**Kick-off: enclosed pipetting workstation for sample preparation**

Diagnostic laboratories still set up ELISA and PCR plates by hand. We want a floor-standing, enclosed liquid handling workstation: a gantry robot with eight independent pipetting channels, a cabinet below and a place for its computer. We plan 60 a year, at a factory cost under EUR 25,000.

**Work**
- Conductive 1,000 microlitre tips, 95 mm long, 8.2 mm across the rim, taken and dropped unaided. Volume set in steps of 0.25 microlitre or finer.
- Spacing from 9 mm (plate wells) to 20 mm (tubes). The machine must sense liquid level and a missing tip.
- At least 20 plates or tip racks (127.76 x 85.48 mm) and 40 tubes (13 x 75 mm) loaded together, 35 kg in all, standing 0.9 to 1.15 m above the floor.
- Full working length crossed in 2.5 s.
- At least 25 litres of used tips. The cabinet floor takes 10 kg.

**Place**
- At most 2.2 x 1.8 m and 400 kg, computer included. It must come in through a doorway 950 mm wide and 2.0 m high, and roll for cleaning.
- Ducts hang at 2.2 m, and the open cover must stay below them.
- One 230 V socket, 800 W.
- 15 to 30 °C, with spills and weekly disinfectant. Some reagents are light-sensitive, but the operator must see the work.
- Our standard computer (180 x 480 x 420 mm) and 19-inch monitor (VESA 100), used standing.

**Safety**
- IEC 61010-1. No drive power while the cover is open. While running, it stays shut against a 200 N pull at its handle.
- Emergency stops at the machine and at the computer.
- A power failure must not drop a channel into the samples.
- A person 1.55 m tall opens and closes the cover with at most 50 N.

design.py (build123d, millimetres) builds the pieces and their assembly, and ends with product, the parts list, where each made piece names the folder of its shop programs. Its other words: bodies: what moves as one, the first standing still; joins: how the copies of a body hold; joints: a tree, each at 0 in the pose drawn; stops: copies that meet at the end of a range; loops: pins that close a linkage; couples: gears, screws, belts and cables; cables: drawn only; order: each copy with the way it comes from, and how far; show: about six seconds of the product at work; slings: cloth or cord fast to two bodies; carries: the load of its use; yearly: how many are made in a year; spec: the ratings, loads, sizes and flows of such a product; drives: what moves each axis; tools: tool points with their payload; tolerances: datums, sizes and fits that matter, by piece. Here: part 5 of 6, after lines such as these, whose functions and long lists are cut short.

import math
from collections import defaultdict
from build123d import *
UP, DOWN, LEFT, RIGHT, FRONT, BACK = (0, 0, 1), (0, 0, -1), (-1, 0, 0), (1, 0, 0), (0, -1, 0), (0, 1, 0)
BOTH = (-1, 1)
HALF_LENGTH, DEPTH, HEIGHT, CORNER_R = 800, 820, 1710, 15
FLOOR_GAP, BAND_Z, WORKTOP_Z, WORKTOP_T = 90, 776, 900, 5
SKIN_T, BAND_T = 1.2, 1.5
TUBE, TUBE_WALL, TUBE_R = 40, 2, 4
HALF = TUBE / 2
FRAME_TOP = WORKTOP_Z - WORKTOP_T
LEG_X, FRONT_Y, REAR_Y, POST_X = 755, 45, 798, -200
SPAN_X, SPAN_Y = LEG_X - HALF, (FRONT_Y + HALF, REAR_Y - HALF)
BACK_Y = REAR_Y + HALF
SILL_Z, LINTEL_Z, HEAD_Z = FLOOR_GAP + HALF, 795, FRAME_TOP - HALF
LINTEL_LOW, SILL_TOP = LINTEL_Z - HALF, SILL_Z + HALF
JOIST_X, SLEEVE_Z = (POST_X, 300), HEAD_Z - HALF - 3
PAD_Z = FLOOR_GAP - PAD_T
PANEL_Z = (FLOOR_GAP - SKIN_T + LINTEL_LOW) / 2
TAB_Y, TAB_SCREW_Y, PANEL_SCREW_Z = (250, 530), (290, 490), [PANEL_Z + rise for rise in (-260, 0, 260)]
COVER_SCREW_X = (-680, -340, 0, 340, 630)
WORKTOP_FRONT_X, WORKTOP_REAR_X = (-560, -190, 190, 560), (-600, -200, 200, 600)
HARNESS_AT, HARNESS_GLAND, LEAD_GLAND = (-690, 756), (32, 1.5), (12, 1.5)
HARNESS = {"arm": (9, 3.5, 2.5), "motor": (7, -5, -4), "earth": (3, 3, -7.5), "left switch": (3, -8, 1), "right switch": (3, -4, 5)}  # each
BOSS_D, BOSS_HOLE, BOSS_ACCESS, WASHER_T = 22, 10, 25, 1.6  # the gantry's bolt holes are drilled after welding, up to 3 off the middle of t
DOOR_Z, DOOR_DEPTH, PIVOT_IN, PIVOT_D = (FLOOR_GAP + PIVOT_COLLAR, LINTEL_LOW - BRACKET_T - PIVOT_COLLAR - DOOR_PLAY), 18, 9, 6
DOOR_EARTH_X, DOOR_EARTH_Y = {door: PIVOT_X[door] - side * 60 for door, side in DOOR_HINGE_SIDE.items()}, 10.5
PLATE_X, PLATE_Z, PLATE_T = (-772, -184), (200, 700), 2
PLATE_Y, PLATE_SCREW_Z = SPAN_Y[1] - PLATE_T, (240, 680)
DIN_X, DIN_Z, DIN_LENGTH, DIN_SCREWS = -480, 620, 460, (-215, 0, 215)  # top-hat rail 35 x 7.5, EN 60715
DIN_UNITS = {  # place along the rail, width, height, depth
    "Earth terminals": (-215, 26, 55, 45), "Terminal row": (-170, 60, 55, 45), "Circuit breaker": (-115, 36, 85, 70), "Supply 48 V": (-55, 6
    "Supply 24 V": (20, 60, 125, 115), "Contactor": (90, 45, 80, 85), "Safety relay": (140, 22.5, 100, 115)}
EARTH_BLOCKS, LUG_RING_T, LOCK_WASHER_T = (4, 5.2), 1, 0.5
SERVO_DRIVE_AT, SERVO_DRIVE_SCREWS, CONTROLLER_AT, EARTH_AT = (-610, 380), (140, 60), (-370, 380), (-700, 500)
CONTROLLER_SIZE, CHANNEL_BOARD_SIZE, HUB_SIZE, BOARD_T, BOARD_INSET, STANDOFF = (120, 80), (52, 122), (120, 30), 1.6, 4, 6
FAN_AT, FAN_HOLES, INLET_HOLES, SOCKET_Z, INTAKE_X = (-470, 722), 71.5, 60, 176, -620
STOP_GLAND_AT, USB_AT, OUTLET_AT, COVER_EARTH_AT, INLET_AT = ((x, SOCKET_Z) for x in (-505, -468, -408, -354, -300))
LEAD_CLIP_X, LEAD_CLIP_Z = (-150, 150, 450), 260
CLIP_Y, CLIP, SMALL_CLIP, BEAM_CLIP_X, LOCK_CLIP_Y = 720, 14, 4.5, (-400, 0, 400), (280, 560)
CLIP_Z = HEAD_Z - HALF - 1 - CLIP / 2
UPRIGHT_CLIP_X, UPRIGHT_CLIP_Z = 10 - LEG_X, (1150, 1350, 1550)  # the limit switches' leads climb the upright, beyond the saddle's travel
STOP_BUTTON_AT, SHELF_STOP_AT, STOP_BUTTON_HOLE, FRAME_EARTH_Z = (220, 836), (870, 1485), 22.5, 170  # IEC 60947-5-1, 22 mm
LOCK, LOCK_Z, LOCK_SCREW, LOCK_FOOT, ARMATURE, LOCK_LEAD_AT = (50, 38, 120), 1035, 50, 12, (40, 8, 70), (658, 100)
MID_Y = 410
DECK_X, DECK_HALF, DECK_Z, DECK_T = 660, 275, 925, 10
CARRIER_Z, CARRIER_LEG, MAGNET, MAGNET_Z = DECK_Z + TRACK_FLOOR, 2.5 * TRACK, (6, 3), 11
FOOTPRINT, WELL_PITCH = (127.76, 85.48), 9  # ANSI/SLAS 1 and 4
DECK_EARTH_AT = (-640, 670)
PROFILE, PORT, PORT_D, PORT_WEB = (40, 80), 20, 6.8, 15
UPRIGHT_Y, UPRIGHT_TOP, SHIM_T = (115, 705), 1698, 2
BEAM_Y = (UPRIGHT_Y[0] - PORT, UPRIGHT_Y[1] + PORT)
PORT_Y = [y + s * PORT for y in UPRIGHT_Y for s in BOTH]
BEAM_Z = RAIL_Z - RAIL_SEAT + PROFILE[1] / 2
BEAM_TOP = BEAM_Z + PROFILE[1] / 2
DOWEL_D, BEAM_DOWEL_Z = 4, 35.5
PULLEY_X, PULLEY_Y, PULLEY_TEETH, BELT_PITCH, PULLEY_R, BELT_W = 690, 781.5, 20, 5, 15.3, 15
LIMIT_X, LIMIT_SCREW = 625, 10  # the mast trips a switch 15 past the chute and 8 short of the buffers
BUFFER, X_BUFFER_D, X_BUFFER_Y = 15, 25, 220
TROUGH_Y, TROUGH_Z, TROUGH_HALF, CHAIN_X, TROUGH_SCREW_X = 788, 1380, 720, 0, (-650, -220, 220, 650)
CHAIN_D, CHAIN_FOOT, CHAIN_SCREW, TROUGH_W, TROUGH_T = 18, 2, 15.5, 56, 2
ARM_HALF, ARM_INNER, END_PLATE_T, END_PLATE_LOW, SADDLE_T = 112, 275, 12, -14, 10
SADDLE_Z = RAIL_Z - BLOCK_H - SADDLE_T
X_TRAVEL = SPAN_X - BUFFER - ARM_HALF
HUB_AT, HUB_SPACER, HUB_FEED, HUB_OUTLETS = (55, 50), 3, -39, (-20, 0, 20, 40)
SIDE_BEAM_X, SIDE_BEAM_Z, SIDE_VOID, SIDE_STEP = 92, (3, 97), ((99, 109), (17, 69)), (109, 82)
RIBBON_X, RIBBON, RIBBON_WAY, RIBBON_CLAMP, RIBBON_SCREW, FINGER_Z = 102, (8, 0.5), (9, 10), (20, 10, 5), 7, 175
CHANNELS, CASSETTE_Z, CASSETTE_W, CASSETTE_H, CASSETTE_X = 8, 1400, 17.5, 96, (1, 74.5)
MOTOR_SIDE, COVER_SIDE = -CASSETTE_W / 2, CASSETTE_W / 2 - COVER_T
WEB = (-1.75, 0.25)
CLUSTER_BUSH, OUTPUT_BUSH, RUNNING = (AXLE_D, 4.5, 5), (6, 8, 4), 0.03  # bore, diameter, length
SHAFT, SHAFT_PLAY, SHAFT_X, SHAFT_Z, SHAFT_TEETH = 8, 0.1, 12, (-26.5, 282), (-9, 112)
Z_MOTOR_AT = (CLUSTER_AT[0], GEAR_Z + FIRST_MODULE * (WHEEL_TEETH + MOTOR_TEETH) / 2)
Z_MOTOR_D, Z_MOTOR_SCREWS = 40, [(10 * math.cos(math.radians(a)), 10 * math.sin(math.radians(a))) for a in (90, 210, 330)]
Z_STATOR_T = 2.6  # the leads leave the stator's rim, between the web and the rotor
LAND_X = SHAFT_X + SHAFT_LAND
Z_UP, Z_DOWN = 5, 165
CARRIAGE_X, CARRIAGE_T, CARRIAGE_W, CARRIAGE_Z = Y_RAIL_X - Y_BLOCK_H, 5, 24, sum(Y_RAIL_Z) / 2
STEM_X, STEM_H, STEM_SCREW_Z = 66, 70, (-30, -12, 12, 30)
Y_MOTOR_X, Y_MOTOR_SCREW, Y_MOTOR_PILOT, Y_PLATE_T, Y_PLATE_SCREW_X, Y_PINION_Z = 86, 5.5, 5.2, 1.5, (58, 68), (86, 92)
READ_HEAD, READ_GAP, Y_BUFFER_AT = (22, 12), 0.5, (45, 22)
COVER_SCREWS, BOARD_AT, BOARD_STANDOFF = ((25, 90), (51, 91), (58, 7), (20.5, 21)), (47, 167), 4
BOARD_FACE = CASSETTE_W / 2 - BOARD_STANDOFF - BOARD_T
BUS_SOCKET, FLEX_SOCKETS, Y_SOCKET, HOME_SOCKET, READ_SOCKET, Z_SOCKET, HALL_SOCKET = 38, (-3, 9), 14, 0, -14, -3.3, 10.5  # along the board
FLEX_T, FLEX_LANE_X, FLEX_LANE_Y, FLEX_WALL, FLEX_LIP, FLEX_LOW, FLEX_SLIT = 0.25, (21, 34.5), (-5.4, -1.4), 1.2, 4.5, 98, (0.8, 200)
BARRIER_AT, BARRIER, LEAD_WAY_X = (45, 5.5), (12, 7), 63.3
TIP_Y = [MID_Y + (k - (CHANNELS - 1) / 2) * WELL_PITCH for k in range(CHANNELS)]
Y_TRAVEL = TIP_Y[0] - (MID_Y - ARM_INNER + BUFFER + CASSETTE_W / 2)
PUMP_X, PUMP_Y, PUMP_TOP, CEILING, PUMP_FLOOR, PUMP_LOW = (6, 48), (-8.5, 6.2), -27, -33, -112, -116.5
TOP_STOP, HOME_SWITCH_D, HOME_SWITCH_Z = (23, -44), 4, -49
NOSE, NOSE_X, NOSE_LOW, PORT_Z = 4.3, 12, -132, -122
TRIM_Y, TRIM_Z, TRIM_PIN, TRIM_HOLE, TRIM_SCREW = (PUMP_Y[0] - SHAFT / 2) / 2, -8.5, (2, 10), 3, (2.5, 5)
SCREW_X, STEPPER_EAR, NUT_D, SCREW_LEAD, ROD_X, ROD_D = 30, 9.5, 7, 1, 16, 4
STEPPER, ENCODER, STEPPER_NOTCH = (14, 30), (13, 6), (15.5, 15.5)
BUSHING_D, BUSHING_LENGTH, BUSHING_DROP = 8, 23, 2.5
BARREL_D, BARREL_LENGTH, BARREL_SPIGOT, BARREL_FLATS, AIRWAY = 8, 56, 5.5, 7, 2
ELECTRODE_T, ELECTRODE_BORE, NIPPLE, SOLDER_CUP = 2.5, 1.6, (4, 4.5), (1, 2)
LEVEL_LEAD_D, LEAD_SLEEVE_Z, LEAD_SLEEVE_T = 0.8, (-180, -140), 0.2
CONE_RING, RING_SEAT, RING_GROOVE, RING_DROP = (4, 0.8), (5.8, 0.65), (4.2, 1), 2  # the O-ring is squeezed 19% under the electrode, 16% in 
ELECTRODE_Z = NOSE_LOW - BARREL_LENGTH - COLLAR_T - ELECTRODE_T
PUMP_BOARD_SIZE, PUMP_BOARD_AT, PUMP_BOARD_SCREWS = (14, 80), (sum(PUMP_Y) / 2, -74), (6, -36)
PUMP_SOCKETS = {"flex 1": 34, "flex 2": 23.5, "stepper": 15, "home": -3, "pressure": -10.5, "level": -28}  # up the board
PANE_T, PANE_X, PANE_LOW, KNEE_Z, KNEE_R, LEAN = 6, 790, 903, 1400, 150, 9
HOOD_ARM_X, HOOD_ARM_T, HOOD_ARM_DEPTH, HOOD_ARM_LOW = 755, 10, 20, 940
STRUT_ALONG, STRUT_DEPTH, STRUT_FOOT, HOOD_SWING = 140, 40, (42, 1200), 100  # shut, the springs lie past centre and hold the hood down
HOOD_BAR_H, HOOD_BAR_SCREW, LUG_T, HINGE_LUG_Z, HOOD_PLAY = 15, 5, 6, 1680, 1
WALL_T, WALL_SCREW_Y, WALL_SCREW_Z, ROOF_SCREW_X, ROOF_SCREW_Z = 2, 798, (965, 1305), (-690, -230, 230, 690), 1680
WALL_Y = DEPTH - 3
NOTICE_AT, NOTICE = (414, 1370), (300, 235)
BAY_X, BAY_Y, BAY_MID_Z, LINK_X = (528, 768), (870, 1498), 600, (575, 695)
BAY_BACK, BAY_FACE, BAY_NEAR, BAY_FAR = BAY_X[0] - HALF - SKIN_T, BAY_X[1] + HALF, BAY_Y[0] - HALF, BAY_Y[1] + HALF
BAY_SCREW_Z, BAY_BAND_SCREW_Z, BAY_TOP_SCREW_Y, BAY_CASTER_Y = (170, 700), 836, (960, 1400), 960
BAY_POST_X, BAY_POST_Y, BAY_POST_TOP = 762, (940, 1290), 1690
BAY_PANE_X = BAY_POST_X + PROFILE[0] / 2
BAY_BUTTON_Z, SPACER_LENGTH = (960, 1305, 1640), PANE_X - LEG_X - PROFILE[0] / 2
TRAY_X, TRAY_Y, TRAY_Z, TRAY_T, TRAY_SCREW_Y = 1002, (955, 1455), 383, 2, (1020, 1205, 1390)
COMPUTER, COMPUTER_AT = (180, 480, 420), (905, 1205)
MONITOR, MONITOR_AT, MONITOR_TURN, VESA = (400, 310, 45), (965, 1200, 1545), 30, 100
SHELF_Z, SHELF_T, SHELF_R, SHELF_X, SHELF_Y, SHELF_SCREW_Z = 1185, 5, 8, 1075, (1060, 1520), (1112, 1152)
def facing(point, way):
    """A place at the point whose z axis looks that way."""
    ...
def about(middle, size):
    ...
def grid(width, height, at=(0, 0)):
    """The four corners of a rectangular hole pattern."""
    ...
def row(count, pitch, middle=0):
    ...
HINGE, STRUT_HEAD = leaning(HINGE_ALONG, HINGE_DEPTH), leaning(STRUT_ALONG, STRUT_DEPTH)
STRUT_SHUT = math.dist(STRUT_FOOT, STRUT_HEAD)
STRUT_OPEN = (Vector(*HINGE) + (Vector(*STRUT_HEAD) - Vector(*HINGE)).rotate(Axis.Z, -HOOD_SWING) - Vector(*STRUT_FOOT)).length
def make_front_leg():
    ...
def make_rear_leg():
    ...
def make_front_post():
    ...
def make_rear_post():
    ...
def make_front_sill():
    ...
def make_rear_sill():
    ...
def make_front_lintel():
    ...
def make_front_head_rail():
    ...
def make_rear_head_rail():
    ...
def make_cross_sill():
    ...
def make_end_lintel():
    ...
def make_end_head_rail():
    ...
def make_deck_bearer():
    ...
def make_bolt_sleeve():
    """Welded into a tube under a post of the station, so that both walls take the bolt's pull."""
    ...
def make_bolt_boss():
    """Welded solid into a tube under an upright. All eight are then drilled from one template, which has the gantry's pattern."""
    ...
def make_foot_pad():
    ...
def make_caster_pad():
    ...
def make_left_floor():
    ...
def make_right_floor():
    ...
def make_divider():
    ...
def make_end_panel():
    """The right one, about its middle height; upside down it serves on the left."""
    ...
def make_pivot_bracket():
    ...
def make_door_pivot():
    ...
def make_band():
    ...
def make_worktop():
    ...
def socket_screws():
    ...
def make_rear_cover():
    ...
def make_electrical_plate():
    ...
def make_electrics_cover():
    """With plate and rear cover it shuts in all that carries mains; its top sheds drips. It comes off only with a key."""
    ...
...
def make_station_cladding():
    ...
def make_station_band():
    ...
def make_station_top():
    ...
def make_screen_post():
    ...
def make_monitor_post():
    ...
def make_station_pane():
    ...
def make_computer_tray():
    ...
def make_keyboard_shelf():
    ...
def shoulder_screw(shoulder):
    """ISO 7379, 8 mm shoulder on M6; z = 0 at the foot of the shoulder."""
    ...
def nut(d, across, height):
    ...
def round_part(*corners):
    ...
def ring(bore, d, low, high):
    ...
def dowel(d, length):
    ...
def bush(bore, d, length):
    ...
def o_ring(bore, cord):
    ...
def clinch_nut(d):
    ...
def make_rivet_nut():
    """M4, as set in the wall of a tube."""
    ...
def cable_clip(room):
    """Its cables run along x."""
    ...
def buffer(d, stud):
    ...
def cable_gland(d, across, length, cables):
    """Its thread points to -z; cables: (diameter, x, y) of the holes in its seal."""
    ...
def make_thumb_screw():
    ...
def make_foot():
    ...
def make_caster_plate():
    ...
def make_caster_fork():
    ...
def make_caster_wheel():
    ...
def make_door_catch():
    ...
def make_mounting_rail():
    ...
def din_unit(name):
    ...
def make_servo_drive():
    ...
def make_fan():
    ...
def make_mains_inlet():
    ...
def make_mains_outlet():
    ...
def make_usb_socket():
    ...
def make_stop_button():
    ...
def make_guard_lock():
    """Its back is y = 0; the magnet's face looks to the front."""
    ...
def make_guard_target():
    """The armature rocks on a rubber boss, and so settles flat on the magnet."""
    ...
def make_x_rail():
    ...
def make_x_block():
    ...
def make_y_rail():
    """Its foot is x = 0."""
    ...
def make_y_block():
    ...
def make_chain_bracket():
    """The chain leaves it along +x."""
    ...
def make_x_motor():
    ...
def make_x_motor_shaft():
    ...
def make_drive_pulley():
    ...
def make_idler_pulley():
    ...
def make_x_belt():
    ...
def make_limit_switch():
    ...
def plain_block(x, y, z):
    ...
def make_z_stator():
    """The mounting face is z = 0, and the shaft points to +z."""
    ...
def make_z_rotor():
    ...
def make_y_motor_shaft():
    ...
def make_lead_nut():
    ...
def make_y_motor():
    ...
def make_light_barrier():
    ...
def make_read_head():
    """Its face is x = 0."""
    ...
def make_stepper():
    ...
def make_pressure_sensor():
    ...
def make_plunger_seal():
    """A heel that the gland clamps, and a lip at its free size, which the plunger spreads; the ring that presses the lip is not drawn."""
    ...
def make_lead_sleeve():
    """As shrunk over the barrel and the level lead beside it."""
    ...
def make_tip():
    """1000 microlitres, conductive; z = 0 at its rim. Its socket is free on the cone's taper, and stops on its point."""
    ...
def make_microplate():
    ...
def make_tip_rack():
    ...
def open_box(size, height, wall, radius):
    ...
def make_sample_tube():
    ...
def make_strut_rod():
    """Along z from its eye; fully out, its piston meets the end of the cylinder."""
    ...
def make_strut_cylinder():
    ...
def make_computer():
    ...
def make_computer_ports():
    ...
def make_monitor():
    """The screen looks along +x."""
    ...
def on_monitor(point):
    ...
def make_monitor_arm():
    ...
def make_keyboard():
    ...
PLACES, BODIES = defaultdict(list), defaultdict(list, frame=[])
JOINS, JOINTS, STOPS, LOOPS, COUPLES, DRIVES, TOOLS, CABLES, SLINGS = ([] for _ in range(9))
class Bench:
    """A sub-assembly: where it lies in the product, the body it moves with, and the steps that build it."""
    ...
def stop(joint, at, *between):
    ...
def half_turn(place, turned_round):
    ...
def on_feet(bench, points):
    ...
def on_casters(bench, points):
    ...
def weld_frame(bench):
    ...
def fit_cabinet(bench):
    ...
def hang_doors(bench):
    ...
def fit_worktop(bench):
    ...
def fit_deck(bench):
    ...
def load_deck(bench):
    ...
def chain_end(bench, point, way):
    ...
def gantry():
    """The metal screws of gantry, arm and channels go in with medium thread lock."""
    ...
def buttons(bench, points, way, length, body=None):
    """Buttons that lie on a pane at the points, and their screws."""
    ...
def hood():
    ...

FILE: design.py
def close_enclosure(bench):
    bench.mount(hood(), FRONT, 90)
    bench.joint("hood", "hinge", "frame", (0, *HINGE), LEFT, range=[0, HOOD_SWING])
    hinge = JOINTS[-1]
    stop("hood", 0, "Guard target-1", "Guard lock-1")
    along = (0, *((b - a) / STRUT_SHUT for a, b in zip(STRUT_FOOT, STRUT_HEAD)))
    for s, side in zip(BOTH, ("left", "right")):
        out, inward, x = (s, 0, 0), (-s, 0, 0), s * (SPAN_X + HOOD_ARM_X) / 2
        bench.put("Hinge screw", facing((s * (HOOD_ARM_X - HOOD_PLAY), *HINGE), out), out, 26)
        rod, cylinder, place = f"{side} strut rod", f"{side} strut cylinder", facing((x, *STRUT_FOOT), along)
        strut = bench.unit([("Strut rod", place, rod), ("Strut cylinder", place, cylinder)], [(0, -6, 0), (0, 0, -80), (s * 80, 0, 0)])
        bench.put("Strut screw", facing((s * SPAN_X, *STRUT_FOOT), out), out, 32)
        bench.put("Strut screw", facing((s * HOOD_ARM_X, *STRUT_HEAD), inward), [(-s * 34, 0, 0), (0, 0, -230), (0, DEPTH, 0)], body="hood")
        bench.joint(rod, "hinge", "frame", (x, *STRUT_FOOT), LEFT)
        bench.joint(cylinder, "slide", rod, (x, *STRUT_FOOT), along, range=[-1, STRUT_OPEN - STRUT_SHUT])
        stop(cylinder, STRUT_OPEN - STRUT_SHUT, *strut)
        LOOPS.append({"between": [cylinder, "hood"], "at": [x, *STRUT_HEAD], "axis": LEFT})
    hinge["holds_by"] = strut
    stop("hood", HOOD_SWING, *strut)

    wall = Bench("rear wall")
    sheet = wall.put("Rear wall")
    wall.several("Clinch nut M5", [facing((x, WALL_Y - WALL_T, ROOF_SCREW_Z), FRONT) for x in ROOF_SCREW_X], FRONT, 5, by="press", to=sheet)
    for s in BOTH:
        wall.several("Clinch nut M5", [facing((s * (PANE_X - WALL_T), WALL_SCREW_Y, z), (-s, 0, 0)) for z in WALL_SCREW_Z], (-s, 0, 0), 5, by="press", to=sheet)
    bench.mount(wall, BACK, 60)
    bench.frame_screws([(x, REAR_Y, WORKTOP_Z + WALL_T) for x in WORKTOP_REAR_X], UP, WALL_T + WORKTOP_T)
    trough = Bench("trough")
    sheet = trough.put("Chain trough", Pos(0, WALL_Y - WALL_T, TROUGH_Z))
    trough.several("Clinch nut M4", [facing((x, WALL_Y - WALL_T - TROUGH_T, TROUGH_Z + 30), FRONT) for x in TROUGH_SCREW_X], FRONT, 5, by="press", to=sheet)
    trough.several("Clinch nut M4", [facing((CHAIN_X, TROUGH_Y + s * CHAIN_SCREW, TROUGH_Z), DOWN) for s in BOTH], DOWN, 5, by="press", to=sheet)
    chain_end(trough, (CHAIN_X, TROUGH_Y, TROUGH_Z + TROUGH_T), UP)
    bench.mount(trough, [(0, -12, 0), (0, 0, -250), (0, -280, 0)])
    bench.screws("Button", 4, 8, [(x, WALL_Y, TROUGH_Z + 30) for x in TROUGH_SCREW_X], BACK)
    bench.put("Roof", way=UP, travel=60)
    bench.screws("Button", 8, 16, [(s * LEG_X, y, UPRIGHT_TOP + WALL_T) for s in BOTH for y in BEAM_Y], UP)
    bench.screws("Button", 5, 12, [(x, WALL_Y + WALL_T, ROOF_SCREW_Z) for x in ROOF_SCREW_X], BACK)
    on_uprights, on_wall = end_pane_screws()
    for s in BOTH:
        out, face = (s, 0, 0), s * (PANE_X + PANE_T)
        bench.several("Pane spacer", [facing((s * (PANE_X - SPACER_LENGTH), y, z), out) for y, z in on_uprights], out, 20)
        pane = bench.put("End pane", Pos(min(face, s * PANE_X), 0, 0), out, 20)
        buttons(bench, [(face, y, z) for y, z in on_uprights], out, 35)
        buttons(bench, [(face, y, z) for y, z in on_wall], out, 16)
    bench.put("Notice pocket", Pos(PANE_X + PANE_T, *NOTICE_AT), RIGHT, 10, by="glue", to=pane)


def clad_cabinet(bench):
    for s in BOTH:
        bench.put("End panel", Pos(0, 0, PANEL_Z) * Rot(0, 180 * (s < 0), 0), (s, 0, 0), 90)
        bench.frame_screws([(s * LEG_X, y, FLOOR_GAP - SKIN_T) for y in TAB_SCREW_Y], DOWN, SKIN_T, via=[(s * 80, 0, 0)])
        bench.frame_screws([(s * LEG_X, y, LINTEL_LOW - SKIN_T) for y in TAB_SCREW_Y], DOWN, SKIN_T, via=[(-s * 80, 0, 0), (0, -550, 0)])
        bench.frame_screws([(s * LEG_X, BACK_Y + SKIN_T, z) for z in PANEL_SCREW_Z], BACK, SKIN_T)
    cover, face = Bench("rear cover"), BACK_Y + SKIN_T
    sheet = cover.put("Rear cover", Pos(0, BACK_Y, 0))
    cover.put("Fan", Pos(FAN_AT[0], BACK_Y, FAN_AT[1]), FRONT, 10)
    cover.put("Mains inlet", Pos(INLET_AT[0], BACK_Y, INLET_AT[1]), FRONT, 15)
    cover.put("Mains outlet", Pos(OUTLET_AT[0], BACK_Y, OUTLET_AT[1]), FRONT, 15)
    cover.screws("Button", 4, 12, [(x, face, z) for x, z in (*grid(FAN_HOLES, FAN_HOLES, FAN_AT), *socket_screws())], BACK)
    cover.several("Nut M4", [facing((x, BACK_Y - 6, z), FRONT) for x, z in socket_screws()], FRONT, 10)
    cover.put("USB socket", facing((USB_AT[0], face, USB_AT[1]), BACK), BACK, 35)
    cover.put("Ring nut", facing((USB_AT[0], BACK_Y, USB_AT[1]), FRONT), FRONT, 35)
    cover.put("Lead gland", facing((STOP_GLAND_AT[0], face, STOP_GLAND_AT[1]), BACK), BACK, 15)
    cover.put("Lead gland nut", facing((STOP_GLAND_AT[0], BACK_Y, STOP_GLAND_AT[1]), FRONT), FRONT, 15)
    cover.several("Cable clip", [facing((x, face, LEAD_CLIP_Z), BACK) for x in LEAD_CLIP_X], BACK, 10, by="glue", to=sheet)
    cover.stud((COVER_EARTH_AT[0], BACK_Y, COVER_EARTH_AT[1]), FRONT)
    bench.mount(cover, BACK, 70)
    bench.frame_screws([(x, face, z) for x in COVER_SCREW_X for z in (SILL_Z, HEAD_Z)], BACK, SKIN_T)

def fit_station(main):
    bench = Bench("station frame")
    weld = bench.weld
    (inner, outer), (near, far) = BAY_X, BAY_Y
    legs = [weld("Station leg", (inner, near, 0))]
    crosses = [weld("Station cross rail", (0, near, z), RIGHT, legs[0]) for z in (SILL_Z, HEAD_Z)]
    legs.append(weld("Station leg", (outer, near, 0), RIGHT, *crosses))
    inside = [weld("Station rail", (inner, 0, z), BACK, legs[0]) for z in (SILL_Z, HEAD_Z)]
    outside = [weld(piece, (outer, 0, z), BACK, legs[1]) for piece, z in (("Station rail", SILL_Z), ("Station tray rail", BAY_MID_Z), ("Station post rail", HEAD_Z))]
    legs += [weld("Station leg", (inner, far, 0), BACK, *inside), weld("Station leg", (outer, far, 0), BACK, *outside)]
    for z in (SILL_Z, HEAD_Z):
        weld("Station cross rail", (0, far, z), BACK, *legs[2:])
    casters = [(inner + 20, BAY_CASTER_Y), (outer - 20, BAY_CASTER_Y)]
    for x, leg, (u, v), sill in zip(BAY_X, legs[2:], casters, (inside[0], outside[0])):
        weld("Foot pad", (x, far, PAD_Z), DOWN, leg)
        weld("Caster pad", (u, v, PAD_Z), DOWN, sill)
    bench.sleeves("Bolt sleeve", [(BAY_POST_X, y) for y in BAY_PORT_Y], outside[2])
    on_casters(bench, casters)
    on_feet(bench, [(x, far) for x in BAY_X])
    links = [(x, z) for x in LINK_X for z in (SILL_Z, HEAD_Z)]  # their screws bear on the bare insides of both frames, and so earth the station
    bench.several("Link spacer", [facing((x, BAY_NEAR, z), FRONT) for x, z in links], FRONT, 20)
    bench.screws("Button", 8, 16, [(x, BAY_NEAR + TUBE_WALL, z) for x, z in links], BACK, via=[(0, TUBE, 0)])
    main.mount(bench, BACK, 70)
    for z, way_out in ((SILL_Z, [(0, 0, -60)]), (HEAD_Z, [(0, 0, -300), (0, -DEPTH, 0)])):
        main.screws("Button", 8, 16, [(x, BACK_Y - TUBE_WALL, z) for x in LINK_X], FRONT, via=[(0, -TUBE, 0), *way_out])

    main.put("Station top", Pos(0, 0, WORKTOP_Z), UP, 20)
    main.frame_screws([(inner, y, WORKTOP_Z) for y in BAY_TOP_SCREW_Y], UP, WORKTOP_T)
    for piece, y in zip(("Screen post", "Monitor post"), BAY_POST_Y):
        main.put(piece, Pos(BAY_POST_X, y, 0), UP, 20)
    main.screws("Cap", 8, 65, [(BAY_POST_X, y, SLEEVE_Z) for y in BAY_PORT_Y], DOWN)
    main.put("Station side", way=LEFT, travel=20)
    main.frame_screws([(BAY_BACK, near, z) for z in (*BAY_SCREW_Z, BAY_BAND_SCREW_Z)], LEFT, SKIN_T)
    main.put("Station cladding", way=BACK, travel=700)
    main.frame_screws([(BAY_BACK - SKIN_T, far, z) for z in BAY_SCREW_Z], LEFT, 2 * SKIN_T)
    main.put("Station band", way=BACK, travel=700)
    main.frame_screws([(BAY_BACK - BAND_T, far, BAY_BAND_SCREW_Z)], LEFT, BAND_T + SKIN_T)
    main.frame_screws([(BAY_FACE + BAND_T, near, BAY_BAND_SCREW_Z)], RIGHT, BAND_T)
    main.put("Station pane", Pos(BAY_PANE_X, 0, 0), RIGHT, 20)
    buttons(main, [(BAY_PANE_X + PANE_T, y, z) for y, z in BAY_BUTTONS], RIGHT, 20)
    tray = main.put("Computer tray", way=RIGHT, travel=20)
    main.frame_screws([(BAY_FACE + SKIN_T + TRAY_T, y, BAY_MID_Z) for y in TRAY_SCREW_Y], RIGHT, SKIN_T + TRAY_T)
    place = Pos(*COMPUTER_AT, TRAY_Z + TRAY_T)
    computer, _ = main.unit([("Computer", place), ("Computer ports", place)], UP, 260)
    JOINS.append([computer, tray, "rests"])
    main.several("Pane spacer", [facing((BAY_PANE_X, y, z), RIGHT) for group in BAY_MOUNTS.values() for y, z in group], RIGHT, 20)
    shelf = main.put("Keyboard shelf", way=RIGHT, travel=20)
    main.screws("Cap", 5, 30, [(MOUNT_X + SHELF_T, y, z) for y, z in BAY_MOUNTS["shelf"]], RIGHT)
    main.put("Keyboard", Pos(SHELF_X - 90, sum(SHELF_Y) / 2, SHELF_Z), UP, 20, by="rests", to=shelf)
    main.put("Stop button", Pos(*SHELF_STOP_AT, SHELF_Z), UP, 50)  # the operator's, in series with the two on the ends
    main.put("Ring nut", facing((*SHELF_STOP_AT, SHELF_Z - SHELF_T), DOWN), DOWN, 50)
    main.put("Monitor arm", way=RIGHT, travel=20)
    main.screws("Cap", 5, 30, [(MOUNT_X + 5, y, z) for y, z in BAY_MOUNTS["monitor"]], RIGHT)
    screen = Bench("monitor", place=Pos(MONITOR_AT) * Rot(0, 0, -MONITOR_TURN))
    screen.unit([("Monitor",), ("Monitor screen",)], RIGHT, 20)
    screen.screws("Button", 4, 10, [(-MONITOR[2] - 3, y, z) for y, z in grid(VESA, VESA)], LEFT)
    main.steps += screen.steps


MAIN = Bench("workstation")
weld_frame(MAIN)
fit_cabinet(MAIN)
fit_worktop(MAIN)
fit_deck(MAIN)
MAIN.several("Upright shim", [half_turn(Pos(side * LEG_X, y, WORKTOP_Z), side < 0) for side in BOTH for y in UPRIGHT_Y], UP, 10)
MAIN.mount(gantry(), UP, 160)
for side in BOTH:
    bolts = [(side * LEG_X, y, SLEEVE_Z - WASHER_T) for y in PORT_Y]
    MAIN.several("Washer M8", [Pos(at) for at in bolts], [(0, 0, -190), (side * 80, 0, 0)], 0)
    MAIN.screws("Cap", 8, 70, bolts, DOWN, via=[(0, 0, -120), (side * 80, 0, 0)])
load_deck(MAIN)
clad_cabinet(MAIN)
close_enclosure(MAIN)
fit_station(MAIN)
hang_doors(MAIN)



MAINS, SIGNAL, POWER, EARTH, FLEX, WHITE_LEAD = "black rubber", "grey plastic", "#c0281e plastic", "#7fb52a plastic", "#c8892a plastic", "white plastic"
SCREENED_FLEX = "black plastic"


def terminal(unit, side, x=0, depth=35):
    """A screw terminal on the top (1) or underside (-1) of a unit on the rail."""
    along, _, height, _ = DIN_UNITS[unit]
    return Vector(DIN_X + along + x, PLATE_Y - depth, DIN_Z + side * height / 2)


def controller_plug(x, y):
    return Vector(CONTROLLER_AT[0] + x, PLATE_Y + PLATE_T - STANDOFF - BOARD_T - 3, CONTROLLER_AT[1] + y)


def at_height(point, z):
    return Vector(point.X, point.Y, z)


def wire_cabinet(bench):
    def bridge(d, finish, a, b, z):
        bench.cable(d, finish, a, at_height(a, z), at_height(b, z), b)

    high, low = CONTROLLER_SIZE[1] / 2, -CONTROLLER_SIZE[1] / 2
    inlet, drive_x = Vector(INLET_AT[0], BACK_Y - 55, INLET_AT[1]), SERVO_DRIVE_AT[0]
    outlet, breaker = Vector(OUTLET_AT[0], BACK_Y - 30, OUTLET_AT[1]), terminal("Circuit breaker", -1, 0, 50)
    bench.cable(7, MAINS, inlet, (inlet.X, 700, inlet.Z), (breaker.X, 700, 230), (breaker.X, 700, 470), at_height(breaker, 530), breaker)

    # Each earth wire has a spring clamp of its own on the earth terminals, and a lug or tab of its own at its other end
    blocks, lane = row(*EARTH_BLOCKS), PLATE_Y - 14

    def earth_wire(block, depth, x, *corners):
        """Down beside the servo drive, and along the foot of the plate as far as x."""
        start, z = terminal("Earth terminals", -1, blocks[block], depth), 206 + 6 * block
        bench.cable(3, EARTH, start, at_height(start, 320), (start.X, lane, 280), (start.X, lane, z), (x, lane, z), *corners)

    tab, plate = outlet + (-8, 0, 6), terminal("Earth terminals", -1, blocks[0], 14)
    frame_lug, cover_lug = Vector(POST_X - HALF - 1, REAR_Y - 4, FRAME_EARTH_Z), Vector(COVER_EARTH_AT[0] + 4, BACK_Y - 1, COVER_EARTH_AT[1])
    bench.cable(3, EARTH, plate, at_height(plate, 550), (EARTH_AT[0], PLATE_Y - 1, EARTH_AT[1] + 4))
    earth_wire(0, 32, tab.X, (tab.X, lane, tab.Z), tab)
    earth_wire(1, 14, cover_lug.X + 6, (cover_lug.X + 6, lane, cover_lug.Z), cover_lug + (6, -20, 0), cover_lug)
    earth_wire(2, 14, inlet.X - 45, (inlet.X - 15, 735, 218), (inlet.X - 15, 735, inlet.Z), inlet + (-15, 0, 0))
    earth_wire(3, 14, frame_lug.X - 15, (frame_lug.X - 15, lane, frame_lug.Z), frame_lug + (-15, -10, 0), frame_lug)
    for supply, block, z in (("Supply 48 V", 3, 700), ("Supply 24 V", 2, 706)):
        bridge(3, EARTH, terminal("Earth terminals", 1, blocks[block], 15), terminal(supply, 1, -12, 15), z)
    live = terminal("Circuit breaker", 1, -9, 58)
    bench.cable(6, MAINS, live, at_height(live, 705), (live.X, 670, 705), (live.X, 670, 260), (outlet.X, 720, outlet.Z), outlet)
    usb = controller_plug(CONTROLLER_SIZE[0] / 2, 4) + (0, -3, 0)
    bench.cable(5, SIGNAL, usb, (-255, usb.Y, usb.Z), (-255, 745, 235), (USB_AT[0], 745, 235), (USB_AT[0], 745, USB_AT[1]), (USB_AT[0], BACK_Y - 29, USB_AT[1]))
    for door, x in DOOR_EARTH_X.items():
        body, lug = door.lower(), Vector(x, DOOR_EARTH_Y + 4, DOOR_Z[1] - SKIN_T - 1)
        bench.cable(3, EARTH, (body, lug), (body, at_height(lug, 690)), (x, FRONT_Y + 4, 690), (x, FRONT_Y + 4, LINTEL_LOW - 1))
    bridge(6, MAINS, terminal("Circuit breaker", 1, 9, 30), terminal("Supply 48 V", 1, 0, 30), 715)
    bridge(6, MAINS, terminal("Circuit breaker", 1, 0, 45), terminal("Supply 24 V", 1, 0, 45), 728)
    bridge(5, POWER, terminal("Supply 48 V", -1, 0, 70), terminal("Contactor", -1, -12, 70), 525)
    bridge(5, POWER, terminal("Supply 24 V", -1, 15, 55), terminal("Contactor", -1, -4, 55), 535)
    bridge(5, POWER, terminal("Supply 24 V", -1, -15, 25), terminal("Terminal row", -1, 20, 25), 535)
    bridge(4, POWER, terminal("Supply 24 V", -1, 0, 90), terminal("Safety relay", -1, 0, 90), 535)
    bridge(3, SIGNAL, terminal("Safety relay", 1, 0, 40), terminal("Contactor", 1, 10, 40), 690)
    bridge(5, POWER, terminal("Contactor", 1, -10, 60), terminal("Terminal row", 1, 10, 35), 750)
    bridge(5, POWER, terminal("Contactor", -1, 10, 20), Vector(drive_x + 40, PLATE_Y - 20, SERVO_DRIVE_AT[1] + 48), 500)
    bridge(4, POWER, terminal("Terminal row", -1, 8, 12), Vector(drive_x - 20, PLATE_Y - 20, SERVO_DRIVE_AT[1] + 48), 510)
    bridge(4, SIGNAL, terminal("Safety relay", -1, 0, 65), controller_plug(3, high), 480)
    feed, logic = terminal("Terminal row", -1, 27, 42), controller_plug(-44, low)
    bench.cable(4, POWER, feed, at_height(feed, 480), (-480, feed.Y, 480), (-480, feed.Y, 300), at_height(logic, 300), logic)
    bridge(4, SIGNAL, controller_plug(-16, low), Vector(drive_x, PLATE_Y - 20, SERVO_DRIVE_AT[1] - 48), 280)
    bridge(4, SIGNAL, terminal("Safety relay", -1, 0, 25), controller_plug(-12, high), 490)
    fan = controller_plug(42, high)
    bench.cable(4, SIGNAL, (FAN_AT[0] + 40, BACK_Y - 12, FAN_AT[1]), (-300, BACK_Y - 12, FAN_AT[1]), (-300, 760, FAN_AT[1]), (-300, 760, 480), at_height(fan, 450), fan)

    def to_relay(lane, depth, *corners):
        """Down through the notch of the cover, behind the harness."""
        relay, x, y, z = terminal("Safety relay", 1, 0, depth), HARNESS_AT[0] + 6 * lane, 782, 745 + 5 * lane
        bench.cable(4, SIGNAL, *corners, (x, y, 800), (x, y, z), (relay.X, y, z), at_height(relay, z), relay)

    to_relay(-1, 70, (45 - HALF_LENGTH, *STOP_BUTTON_AT), (-715, *STOP_BUTTON_AT), (-715, 782, STOP_BUTTON_AT[1]))
    beside = CLIP_Y + 4.5  # in the clips of the right lock's lead
    to_relay(2, 105, (HALF_LENGTH - 45, *STOP_BUTTON_AT), (715, *STOP_BUTTON_AT), (715, beside, CLIP_Z), (-610, beside, CLIP_Z))
    for s in BOTH:
        x, y, under = s * LOCK_LEAD_AT[0], LOCK_LEAD_AT[1], FRAME_TOP - 1 - SMALL_CLIP / 2
        lock = Vector(s * (LEG_X - LOCK[0] / 2), 60, LOCK_Z - 30)
        back = [(x, CLIP_Y - 30, CLIP_Z), (x - 40, CLIP_Y, CLIP_Z), (-620, CLIP_Y, CLIP_Z)] if s > 0 else [(x, CLIP_Y, CLIP_Z)]
        to_relay(int(s > 0), 90 + 8 * s, lock, (x, lock.Y, lock.Z), (x, y, 960), (x, y, CLIP_Z), (x, y + 60, CLIP_Z), (x, LOCK_CLIP_Y[0] - 50, under), (x, LOCK_CLIP_Y[1] + 50, under), *back)
    bridge(4, SIGNAL, controller_plug(26, high), terminal("Safety relay", -1, 0, 45), 470)

    def riser(cable, finish, start, *corners):
        """From the plate, up through the notch of the cover and the worktop's gland."""
        d, x, y = HARNESS[cable]
        way = Vector(HARNESS_AT[0] + x, HARNESS_AT[1] + y, 0)
        bench.cable(d, finish, *start, at_height(way, 735), at_height(way, 970), *corners)

    drive = Vector(drive_x - 40, PLATE_Y - 20, SERVO_DRIVE_AT[1] + 48)
    riser("motor", "orange plastic", [drive, at_height(drive, 470), (-720, 750, 560), (-720, 750, 660)], (-PULLEY_X, PULLEY_Y, 1100), (-PULLEY_X, PULLEY_Y, BEAM_TOP - 157))
    earth = terminal("Earth terminals", 1, blocks[1], 15)
    riser("earth", EARTH, [earth, at_height(earth, 675)], (-670, 700, 970), (DECK_EARTH_AT[0] - 4, DECK_EARTH_AT[1], DECK_Z + 1))
    back = BEAM_Y[1] + PROFILE[0] / 2 + 3
    for s, side, plug_x in zip(BOTH, ("left", "right"), (-43, -28)):
        plug, x, climb = controller_plug(plug_x, high), s * LIMIT_X, UPRIGHT_CLIP_X + 2 - 2 * s
        riser(f"{side} switch", SIGNAL, [plug, at_height(plug, 455 + 4 * s), (-716 + 2 * s, 736, 455 + 4 * s), (-716 + 2 * s, 736, 660)],
              (climb, back, UPRIGHT_CLIP_Z[0] - 50 - 25 * s), (climb, back, BEAM_Z + 8 + 4 * s), (x, back, BEAM_Z + 8 + 4 * s), (x, back, BEAM_Z - PORT + 6))
    for plug_x in (6, 28):
        plug = controller_plug(plug_x, low)
        end = terminal("Terminal row", -1, -plug_x / 2, 40)
        bench.cable(4, SIGNAL, plug, at_height(plug, 262 - plug_x / 2), (end.X - 45, end.Y - 15, 262 - plug_x / 2), (end.X - 45, end.Y - 15, 480), at_height(end, 550), end)
    trough, tail = (TROUGH_Y, TROUGH_Z + TROUGH_T + CHAIN_FOOT + CHAIN_D / 2), (TROUGH_Y, SADDLE_Z - CHAIN_FOOT - CHAIN_D / 2)
    top = terminal("Terminal row", 1, -15, 25)
    riser("arm", MAINS, [top, at_height(top, 690)], (-650, 760, 1200), (-690, TROUGH_Y, 1300), (-690, *trough), (CHAIN_X - 15, *trough))
    bow = CHAIN_X + X_TRAVEL / 2 + 85
    bench.cable(CHAIN_D, "black plastic", (CHAIN_X - 15, *trough), (bow, *trough), ("arm", (bow, *tail)), ("arm", (-15, *tail)))


def wire_arm(bench):
    plug_y, tail = MID_Y + ARM_INNER + END_PLATE_T + HUB_SPACER + BOARD_T + 4, SADDLE_Z - CHAIN_FOOT - CHAIN_D / 2
    for s in BOTH:
        y, z = TROUGH_Y + 4 * s, CASSETTE_Z + HUB_AT[1] + s * HUB_FEED
        bench.cable(6, MAINS, (-15, y, tail), (-37, y, tail), (-37, y, 1455), (-8 * s, 745, z), (-8 * s, plug_y, z), (s * (HUB_AT[0] - HUB_SIZE[1] / 2), plug_y, z))


def wire_channel(n):
    carriage, head, side = f"channel {n}", f"pump {n}", 1 if n % 2 else -1
    bench = Bench(carriage, carriage, half_turn(Pos(0, TIP_Y[n - 1], CASSETTE_Z), side < 0))
    (x, z), (w, h), face, flat, groove = BOARD_AT, CHANNEL_BOARD_SIZE, BOARD_FACE - 2, BOARD_FACE - 1, MOTOR_SIDE + 1.4
    low, high, right, lid = z - h / 2, z + h / 2, x + w / 2, COVER_SIDE - 1
    plugs = [*((1, finish, face, Z_SOCKET + u) for u, finish in zip(row(3, 2), (POWER, MAINS, "blue plastic"))), (FLEX_T, FLEX, flat, HALL_SOCKET)]
    for u, (d, finish, y, plug) in zip(row(4, 1.5), plugs):
        notch, rim = Z_MOTOR_AT[0] + u, WEB[0] - Z_STATOR_T / 2
        bench.cable(d, finish, (x + plug, y, low), (x + plug, y, low - 3), (notch, rim, CASSETTE_H), (notch, rim, Z_MOTOR_AT[1] + Z_MOTOR_D / 2))
    for u, finish in zip(row(3, 2), (POWER, MAINS, SIGNAL)):
        bench.cable(1, finish, (Y_MOTOR_X + u, 0, CASSETTE_H + Y_PLATE_T + 68), (Y_MOTOR_X + u, 0, z + Y_SOCKET + u), (right, face, z + Y_SOCKET + u))
    bench.cable(1, SIGNAL, (right, face, z + READ_SOCKET), (right + 3.5, face, z + READ_SOCKET), (right + 3.5, lid, low - 3), (LEAD_WAY_X, lid, low - 5), (LEAD_WAY_X, lid, CARRIAGE_Z + 18),
                (STEM_X + 1.6, lid, CARRIAGE_Z + 4), (SIDE_BEAM_X - 1 - READ_GAP - READ_HEAD[0], lid, CARRIAGE_Z + 2))
    bench.cable(1, SIGNAL, (right, face, z + HOME_SOCKET), (right + 3.5, face, z + HOME_SOCKET), (right + 3.5, groove, low), (LEAD_WAY_X, groove, low - 4), (LEAD_WAY_X, groove, BARRIER_AT[1]),
                (BARRIER_AT[0] + 4, groove, BARRIER_AT[1]), (BARRIER_AT[0], -5.5, BARRIER_AT[1]))

    def on_head(*points):
        return [(head, point) for point in points]

    # The pump's two flat cables lie on each other. Their loop rolls in the trough as the shaft goes down; from the clamp at its top they are taped into its groove
    lane, top, board_x, board_y = sum(FLEX_LANE_Y) / 2, SHAFT_Z[1], PUMP_X[1] + HUB_SPACER + BOARD_T, PUMP_BOARD_AT[0]
    socket = {name: PUMP_BOARD_AT[1] + rise for name, rise in PUMP_SOCKETS.items()}
    for k, (plug, end, finish) in enumerate(zip(FLEX_SOCKETS[::-1], (socket["flex 2"], socket["flex 1"]), (FLEX, SCREENED_FLEX))):
        layer, outside = (k + 0.5) * 0.9 * FLEX_T, PUMP_Y[1] + 1.3 + k * FLEX_T
        wall, land, way, sag = FLEX_LANE_X[1] - FLEX_SLIT[0] + layer, LAND_X + 1.8 * FLEX_T - layer, SHAFT_X - SHAFT / 2 + 1 + layer, FLEX_LOW + Z_DOWN / 2 + 1.8 * FLEX_T - layer
        bench.cable(FLEX_T, finish, (x + plug, flat, high), (x + plug, flat, high + 16 - 4 * k), (wall, lane, high + 16 - 4 * k), (wall, lane, sag),
                    *on_head((land, lane, sag), (land, lane, top + 5 - layer), (way, 0, top + 5 - layer), (way, 0, -8), (way - 3, 0, -11), (way - 3, outside, -15), (SHAFT_X + 4, outside, -15),
                             (SCREW_X, outside, end), (board_x + 1, outside, end), (board_x + 1, board_y + PUMP_BOARD_SIZE[0] / 2, end)), rolling=True)

    def to_pump_board(d, name, over, *points):
        """Into the top of an upright socket."""
        bench.cable(d, SIGNAL, *on_head(*points, (board_x + over, board_y, socket[name]), (board_x + 6, board_y, socket[name])))

    gap, edge, barrel, cup = PUMP_X[1] + HUB_SPACER / 2, PUMP_Y[1] + 1, (BARREL_D + LEVEL_LEAD_D) / 2, ELECTRODE_Z + ELECTRODE_T / 2
    to_pump_board(1.5, "stepper", 16, (SCREW_X + STEPPER[0] / 2, -4, PUMP_TOP + 8), (board_x + 16, -4, PUMP_TOP + 8))
    for k, finish in zip(row(3, 0.5), (POWER, MAINS, SIGNAL)):
        bench.cable(0.5, finish, *on_head((PUMP_X[1], k, HOME_SWITCH_Z + k), (gap, k, HOME_SWITCH_Z + k), (gap, edge + k, socket["home"] + k), (board_x + 12 + k, edge + k, socket["home"] + k),
                                          (board_x + 12 + k, board_y + 2 * k, socket["home"]), (board_x + 6, board_y + 2 * k, socket["home"])))
    to_pump_board(1, "pressure", 13, (NOSE_X + 6, board_y, PORT_Z), (board_x + 13, board_y, PORT_Z))
    # The screened level lead; its core is soldered into the electrode, and its screen ends under the sleeve
    bench.cable(LEVEL_LEAD_D, MAINS, *on_head((board_x + 1, board_y, socket["level"]), (board_x + 4.5, board_y, socket["level"] - 4), (board_x + 4.5, 0, NOSE_LOW - 3), (barrel, 0, NOSE_LOW - 3),
                                              (barrel, 0, cup + 8), (barrel + 2.5, 0, cup + 4), (barrel + 2.5, 0, cup), (BARREL_D / 2 - SOLDER_CUP[1], 0, cup)))

    def along(y):
        """From the middle of the arm, toward the back."""
        return side * (MID_Y + y - TIP_Y[n - 1])

    # The row's four flat cables lie on each other in the trough and roll inside each other, the front channel's outermost
    layer, thick = (n - 1) // 2, RIBBON[1]
    under, over, clamp = SIDE_BEAM_Z[1] + 0.9 * thick * (layer + 0.5), FINGER_Z - 12 - 1.5 * layer, COVER_SIDE - 0.45 * thick
    behind, bow = along(ARM_INNER + END_PLATE_T + HUB_SPACER + BOARD_T + 1 + 0.6 * layer), along(TIP_Y[n - 1] / 2 - MID_Y / 2 - Y_TRAVEL / 2 - 60)
    outlet = HUB_AT[1] + side * HUB_OUTLETS[::side][layer]
    on_arm = (HUB_AT[0] + HUB_SIZE[1] / 2, behind, outlet), (RIBBON_X, behind, outlet), (RIBBON_X, behind, under), (RIBBON_X, bow, under)
    bench.cable(thick, SIGNAL, *[("arm", point) for point in on_arm], (RIBBON_X, bow, over), (RIBBON_X, clamp, over), (RIBBON_X, clamp, FINGER_Z + 12),
                (RIBBON_X, flat, z + BUS_SOCKET), (right, flat, z + BUS_SOCKET), rolling=True)


def wire_station(bench):
    gap, ports = BACK_Y + 17, COMPUTER_AT[1] - COMPUTER[1] / 2

    def along_the_back(at, start, y, z):
        """From a socket or gland at the open back, through the clips on the rear cover."""
        y, z, out = BACK_Y + SKIN_T + 1 + CLIP / 2 + y, LEAD_CLIP_Z + z, 880
        return (at[0], start, at[1]), (at[0], out, at[1]), (at[0] + 60, out, z), *((x, y, z) for x in (LEAD_CLIP_X[0] - 90, LEAD_CLIP_X[0] - 30, LEAD_CLIP_X[-1] + 30, LEAD_CLIP_X[-1] + 90))

    bench.cable(6, MAINS, *along_the_back(OUTLET_AT, BACK_Y + 3, -3, -3), (725, gap, 270), (860, gap, 290), (960, 880, 420), (955, 880, TRAY_Z + 360), (955, ports + 12, TRAY_Z + 360))
    relay, button = terminal("Safety relay", -1, 0, 105), Vector(*SHELF_STOP_AT, SHELF_Z - 45)
    bench.cable(4, SIGNAL, relay, at_height(relay, 280), (STOP_GLAND_AT[0], 720, STOP_GLAND_AT[1]), *along_the_back(STOP_GLAND_AT, 780, -3, 3), (745, gap, 330), (745, gap, 760), (815, gap, 790),
                (825, 1010, 900), (815, 1030, 1085), at_height(button, 1085), button)
    bench.cable(5, WHITE_LEAD, *along_the_back(USB_AT, BACK_Y + SKIN_T + 3, 3.5, 2), (730, gap, 380), (730, gap, 860), (800, gap, 880), (890, 930, 730), (1070, 930, 730),
                (1145, 930, 910), (1010, 1030, 1020), (917, 1030, 1190), (900, 1110, 1330), on_monitor((-30, -70, -MONITOR[1] / 2 + 10)), on_monitor((-30, -70, 50 - MONITOR[1] / 2)), hanging=True)
    for d, finish, y, z in ((6, MAINS, -20, 262), (6, MAINS, 30, 215)):  # video and USB from the monitor's hub; the monitor's mains, looped through the computer
        x = 860 + y / 2
        bench.cable(d, finish, on_monitor((-32, y, 50 - MONITOR[1] / 2)), on_monitor((-32, y, -230)), (x - 35, 1030, 1260), (x - 35, 1020, 900), (x, 890, 800), (x, 880, TRAY_Z + z), (x, ports + 2, TRAY_Z + z))
    keys = (SHELF_X - 160, sum(SHELF_Y) / 2, SHELF_Z + 8)
    bench.cable(3.5, WHITE_LEAD, keys, (860, *keys[1:]), on_monitor((-32, 80, -250)), on_monitor((-32, 80, 50 - MONITOR[1] / 2)), hanging=True)


wire_cabinet(MAIN)
wire_arm(Bench("arm", "arm"))
for number in range(1, CHANNELS + 1):
    wire_channel(number)
wire_station(MAIN)


def copies(name, piece):
    return [place * piece for place in PLACES[name]]


if __name__ == "__main__":
    assembly = Compound(children=[
        *copies("Front leg", make_front_leg()),  # Front leg
        *copies("Cross sill", make_cross_sill()),  # Cross sill
        *copies("End lintel", make_end_lintel()),  # End lintel
        *copies("End head rail", make_end_head_rail()),  # End head rail
        *copies("Rear leg", make_rear_leg()),  # Rear leg
        *copies("Front sill", make_front_sill()),  # Front sill
        *copies("Front lintel", make_front_lintel()),  # Front lintel
        *copies("Front head rail", make_front_head_rail()),  # Front head rail
        *copies("Rear sill", make_rear_sill()),  # Rear sill
        *copies("Rear head rail", make_rear_head_rail()),  # Rear head rail
        *copies("Deck bearer", make_deck_bearer()),  # Deck bearer
        *copies("Front post", make_front_post()),  # Front post
        *copies("Rear post", make_rear_post()),  # Rear post
        *copies("Foot pad", make_foot_pad()),  # Foot pad
        *copies("Caster pad", make_caster_pad()),  # Caster pad
        *copies("Bolt sleeve", make_bolt_sleeve()),  # Bolt sleeve
        *copies("Bolt boss", make_bolt_boss()),  # Bolt boss
        *copies("Upright shim", make_upright_shim()),  # Upright shim
        *copies("Washer M8", ring(8.4, 16, 0, WASHER_T)),  # Washer M8
        *copies("Cable clip", cable_clip(CLIP)),  # Cable clip
        *copies("Earth lug", ring(4.3, 9, 0, LUG_RING_T)),  # Earth lug
        *copies("Lock washer", ring(4.3, 8, 0, LOCK_WASHER_T)),  # Lock washer
        *copies("Rivet nut", make_rivet_nut()),  # Rivet nut
        *copies("Caster plate", make_caster_plate()),  # Caster plate
        *copies("Caster fork", make_caster_fork()),  # Caster fork
        *copies("Caster wheel", make_caster_wheel()),  # Caster wheel
        *copies("Foot", make_foot()),  # Foot
        *copies("Foot nut", nut(12, 18, 10.8)),  # Foot nut
        *copies("Left floor", make_left_floor()),  # Left floor
        *copies("Right floor", make_right_floor()),  # Right floor
        *copies("Divider", make_divider()),  # Divider
        *copies("Electrical plate", make_electrical_plate()),  # Electrical plate
        *copies("Standoff", ring(3, 4.2, 0, STANDOFF)),  # Standoff
        *copies("Short standoff", ring(3, 4.2, 0, BOARD_STANDOFF)),  # Short standoff
        *copies("Clinch nut M4", clinch_nut(4)),  # Clinch nut M4
        *copies("Mounting rail", make_mounting_rail()),  # Mounting rail
        *copies("Earth terminals", din_unit("Earth terminals")),  # Earth terminals
        *copies("Terminal row", din_unit("Terminal row")),  # Terminal row
        *copies("Circuit breaker", din_unit("Circuit breaker")),  # Circuit breaker
        *copies("Supply 48 V", din_unit("Supply 48 V")),  # Supply 48 V
        *copies("Supply 24 V", din_unit("Supply 24 V")),  # Supply 24 V
        *copies("Contactor", din_unit("Contactor")),  # Contactor
        *copies("Safety relay", din_unit("Safety relay")),  # Safety relay
        *copies("Servo drive", make_servo_drive()),  # Servo drive
        *copies("Controller board", make_controller_board()),  # Controller board
        *copies("Electrics cover", make_electrics_cover()),  # Electrics cover
        *copies("Waste bin", open_box((280, 300), 400, 2, 25)),  # Waste bin
        *copies("Worktop", make_worktop()),  # Worktop
        *copies("Band", make_band()),  # Band
        *copies("Harness gland", cable_gland(HARNESS_GLAND[0], 36, 13, HARNESS.values())),  # Harness gland
        *copies("Harness gland nut", nut(HARNESS_GLAND[0], 36, 6)),  # Harness gland nut
        *copies("Stop button", make_stop_button()),  # Stop button
        *copies("Ring nut", nut(22, 27, 6)),  # Ring nut
        *copies("Guard lock", make_guard_lock()),  # Guard lock
        *copies("Deck", make_deck()),  # Deck
        *copies("Deck jack", make_deck_jack()),  # Deck jack
        *copies("Comb post", make_comb_post()),  # Comb post
        *copies("Comb dowel", dowel(DOWEL_D, 14)),  # Comb dowel
        *copies("Track bar", make_track_bar()),  # Track bar
        *copies("Carrier stop", make_carrier_stop()),  # Carrier stop
        *copies("Chute", make_chute()),  # Chute
        *copies("Chute rim", make_chute_rim()),  # Chute rim
        *copies("Tip comb", make_tip_comb()),  # Tip comb
        *copies("Thumb screw", make_thumb_screw()),  # Thumb screw
        *copies("Tie", make_tie()),  # Tie
        *copies("Front upright", make_front_upright()),  # Front upright
        *copies("Rear upright", make_rear_upright()),  # Rear upright
        *copies("Buffer", buffer(BUFFER, 4)),  # Buffer
        *copies("X buffer", buffer(X_BUFFER_D, 6)),  # X buffer
        *copies("Hinge lug", make_hinge_lug()),  # Hinge lug
        *copies("Strut lug", make_strut_lug()),  # Strut lug
        *copies("Hinge spacer", make_hinge_spacer()),  # Hinge spacer
        *copies("Front beam", make_front_beam()),  # Front beam
        *copies("Beam dowel", dowel(DOWEL_D, 20)),  # Beam dowel
        *copies("X rail", make_x_rail()),  # X rail
        *copies("X block", make_x_block()),  # X block
        *copies("Rear beam", make_rear_beam()),  # Rear beam
        *copies("Motor plate", make_motor_plate()),  # Motor plate
        *copies("X motor", make_x_motor()),  # X motor
        *copies("X motor shaft", make_x_motor_shaft()),  # X motor shaft
        *copies("Drive pulley", make_drive_pulley()),  # Drive pulley
        *copies("Idler plate", make_idler_plate()),  # Idler plate
        *copies("Idler sleeve", round_part((8.2, 0), (18, 0), (18, 0.8), (14, 0.8), (14, 20.2), (18, 20.2), (18, 22), (8.2, 22))),  # Idler sleeve

        *copies("Idler pulley", make_idler_pulley()),  # Idler pulley
        *copies("X belt", make_x_belt()),  # X belt
        *copies("Tension block", make_tension_block()),  # Tension block
        *copies("Limit switch", make_limit_switch()),  # Limit switch
        *copies("Small cable clip", cable_clip(SMALL_CLIP)),  # Small cable clip
        *copies("Cassette", make_cassette()),  # Cassette
        *copies("Motor plate dowel", dowel(2, 6)),  # Motor plate dowel
        *copies("Gear axle", make_gear_axle()),  # Gear axle
        *copies("Z guide", make_z_guide()),  # Z guide
        *copies("Side spring", make_side_spring()),  # Side spring
        *copies("Side pad", make_side_pad()),  # Side pad
        *copies("Z shaft", make_z_shaft()),  # Z shaft
        *copies("Trim pin", dowel(*TRIM_PIN)),  # Trim pin
        *copies("Flex clamp", make_flex_clamp()),  # Flex clamp
        *copies("Z stator", make_z_stator()),  # Z stator
        *copies("Z rotor", make_z_rotor()),  # Z rotor
        *copies("Motor pinion", make_motor_pinion()),  # Motor pinion
        *copies("Output gear", make_output_gear()),  # Output gear
        *copies("Output bush", bush(*OUTPUT_BUSH)),  # Output bush
        *copies("Output axle", make_output_axle()),  # Output axle
        *copies("Cluster pinion", make_cluster_pinion()),  # Cluster pinion
        *copies("Cluster bush", bush(*CLUSTER_BUSH)),  # Cluster bush
        *copies("Cluster wheel", make_cluster_wheel()),  # Cluster wheel
        *copies("Light barrier", make_light_barrier()),  # Light barrier
        *copies("Read head", make_read_head()),  # Read head
        *copies("Y motor plate", make_y_motor_plate()),  # Y motor plate
        *copies("Y motor", make_y_motor()),  # Y motor
        *copies("Y motor shaft", make_y_motor_shaft()),  # Y motor shaft
        *copies("Y pinion", make_y_pinion()),  # Y pinion
        *copies("Drag pad", make_drag_pad()),  # Drag pad
        *copies("Drag spring", make_drag_spring()),  # Drag spring
        *copies("Cassette cover", make_cassette_cover()),  # Cassette cover
        *copies("Channel board", make_channel_board()),  # Channel board
        *copies("Flex trough", make_flex_trough()),  # Flex trough
        *copies("Ribbon clamp", make_ribbon_clamp()),  # Ribbon clamp
        *copies("Pump body", make_pump_body()),  # Pump body
        *copies("Plunger seal", make_plunger_seal()),  # Plunger seal
        *copies("Gland", make_gland()),  # Gland
        *copies("Barrel", make_barrel()),  # Barrel
        *copies("Lead sleeve", make_lead_sleeve()),  # Lead sleeve
        *copies("Insulator", make_insulator()),  # Insulator
        *copies("Electrode", make_electrode()),  # Electrode
        *copies("Tip cone", make_tip_cone()),  # Tip cone
        *copies("Cone ring", o_ring(*CONE_RING)),  # Cone ring
        *copies("Plunger switch", ring(0, HOME_SWITCH_D, 0, 9)),  # Plunger switch
        *copies("Pressure sensor", make_pressure_sensor()),  # Pressure sensor
        *copies("Plunger", make_plunger()),  # Plunger
        *copies("Plunger plug", make_plunger_plug()),  # Plunger plug
        *copies("Plunger carrier", make_plunger_carrier()),  # Plunger carrier
        *copies("Ball bushing", ring(ROD_D + 0.03, BUSHING_D, 0, BUSHING_LENGTH)),  # Ball bushing
        *copies("Guide rod", make_guide_rod()),  # Guide rod
        *copies("Plunger stepper", make_stepper()),  # Plunger stepper
        *copies("Lead screw", round_part((0, -84), (3.5, -84), (3.5, 13.8), (0, 13.8))),  # Lead screw
        *copies("Lead nut", make_lead_nut()),  # Lead nut
        *copies("Home pin", dowel(3, 35)),  # Home pin
        *copies("Pump lid", make_pump_lid()),  # Pump lid
        *copies("Pump board", make_pump_board()),  # Pump board
        *copies("Tip", make_tip()),  # Tip
        *copies("End plate", make_end_plate()),  # End plate
        *copies("Buffer post", make_buffer_post()),  # Buffer post
        *copies("Saddle dowel", dowel(5, 16)),  # Saddle dowel
        *copies("Rear saddle", make_rear_saddle()),  # Rear saddle
        *copies("Side beam", make_side_beam()),  # Side beam
        *copies("Y rack", make_y_rack()),  # Y rack
        *copies("Y rail", make_y_rail()),  # Y rail
        *copies("Y block", make_y_block()),  # Y block
        *copies("Y carriage", make_y_carriage()),  # Y carriage
        *copies("Magnetic tape", plain_block((-1, 0), (-270, 270), (-5, 5))),  # Magnetic tape
        *copies("Hub spacer", ring(3.2, 6, 0, HUB_SPACER)),  # Hub spacer
        *copies("Hub board", make_hub_board()),  # Hub board
        *copies("Front saddle", make_front_saddle()),  # Front saddle
        *copies("Saddle shim", make_saddle_shim()),  # Saddle shim
        *copies("Mast", make_mast()),  # Mast
        *copies("Chain bracket", make_chain_bracket()),  # Chain bracket
        *copies("Belt clamp", make_belt_clamp()),  # Belt clamp
        *copies("Plate carrier", make_plate_carrier()),  # Plate carrier
        *copies("Magnet", ring(0, MAGNET[0], 0, MAGNET[1])),  # Magnet
        *copies("Tip rack", make_tip_rack()),  # Tip rack
        *copies("Reagent trough", open_box(FOOTPRINT, 32, 1.2, 3.2)),  # Reagent trough
        *copies("Microplate", make_microplate()),  # Microplate
        *copies("Tube carrier", make_tube_carrier()),  # Tube carrier
        *copies("Sample tube", make_sample_tube()),  # Sample tube
        *copies("End panel", make_end_panel()),  # End panel
        *copies("Rear cover", make_rear_cover()),  # Rear cover
        *copies("Fan", make_fan()),  # Fan
        *copies("Mains inlet", make_mains_inlet()),  # Mains inlet
        *copies("Mains outlet", make_mains_outlet()),  # Mains outlet
        *copies("Nut M4", nut(4, 7, 3.2)),  # Nut M4
        *copies("USB socket", make_usb_socket()),  # USB socket
        *copies("Lead gland", cable_gland(LEAD_GLAND[0], 15, 8, [(4, 0, 0)])),  # Lead gland
        *copies("Lead gland nut", nut(LEAD_GLAND[0], 17, 5)),  # Lead gland nut
        *copies("Front pane", make_front_pane()),  # Front pane
        *copies("Hood handle", make_hood_handle()),  # Hood handle
        *copies("Pane button", make_pane_button()),  # Pane button
        *copies("Hood arm", make_hood_arm()),  # Hood arm
        *copies("Hood bar", make_hood_bar()),  # Hood bar
        *copies("Lock bar", make_lock_bar()),  # Lock bar
        *copies("Handle strap", make_handle_strap()),  # Handle strap
        *copies("Hinge bush", ring(8.05, 10.04, 0, HOOD_ARM_T)),  # Hinge bush
        *copies("Guard target", make_guard_target()),  # Guard target
        *copies("Hinge screw", shoulder_screw(HOOD_ARM_T + 2 * HOOD_PLAY)),  # Hinge screw
        *copies("Strut rod", make_strut_rod()),  # Strut rod
        *copies("Strut cylinder", make_strut_cylinder()),  # Strut cylinder
        *copies("Strut screw", shoulder_screw(20)),  # Strut screw
        *copies("Rear wall", make_rear_wall()),  # Rear wall
        *copies("Clinch nut M5", clinch_nut(5)),  # Clinch nut M5
        *copies("Chain trough", make_chain_trough()),  # Chain trough
        *copies("Roof", make_roof()),  # Roof
        *copies("Pane spacer", make_pane_spacer()),  # Pane spacer
        *copies("End pane", make_end_pane()),  # End pane
        *copies("Notice pocket", plain_block((0, 1), about(0, NOTICE[0]), about(0, NOTICE[1]))),  # Notice pocket
        *copies("Station leg", make_station_leg()),  # Station leg
        *copies("Station cross rail", make_station_cross_rail()),  # Station cross rail
        *copies("Station rail", make_station_rail()),  # Station rail
        *copies("Station tray rail", make_station_tray_rail()),  # Station tray rail
        *copies("Station post rail", make_station_post_rail()),  # Station post rail
        *copies("Link spacer", make_link_spacer()),  # Link spacer
        *copies("Station top", make_station_top()),  # Station top
        *copies("Screen post", make_screen_post()),  # Screen post
        *copies("Monitor post", make_monitor_post()),  # Monitor post
        *copies("Station side", make_station_side()),  # Station side
        *copies("Station cladding", make_station_cladding()),  # Station cladding
        *copies("Station band", make_station_band()),  # Station band
        *copies("Station pane", make_station_pane()),  # Station pane
        *copies("Computer tray", make_computer_tray()),  # Computer tray
        *copies("Computer", make_computer()),  # Computer
        *copies("Computer ports", make_computer_ports()),  # Computer ports
        *copies("Keyboard shelf", make_keyboard_shelf()),  # Keyboard shelf
        *copies("Keyboard", make_keyboard()),  # Keyboard
        *copies("Monitor arm", make_monitor_arm()),  # Monitor arm
        *copies("Monitor", make_monitor()),  # Monitor
        *copies("Monitor screen", plain_block((-3, -1), about(0, MONITOR[0] - 20), about(0, MONITOR[1] - 20))),  # Monitor screen
        *copies("Door catch", make_door_catch()),  # Door catch
        *copies("Pivot bracket", make_pivot_bracket()),  # Pivot bracket
        *copies("Door pivot", make_door_pivot()),  # Door pivot
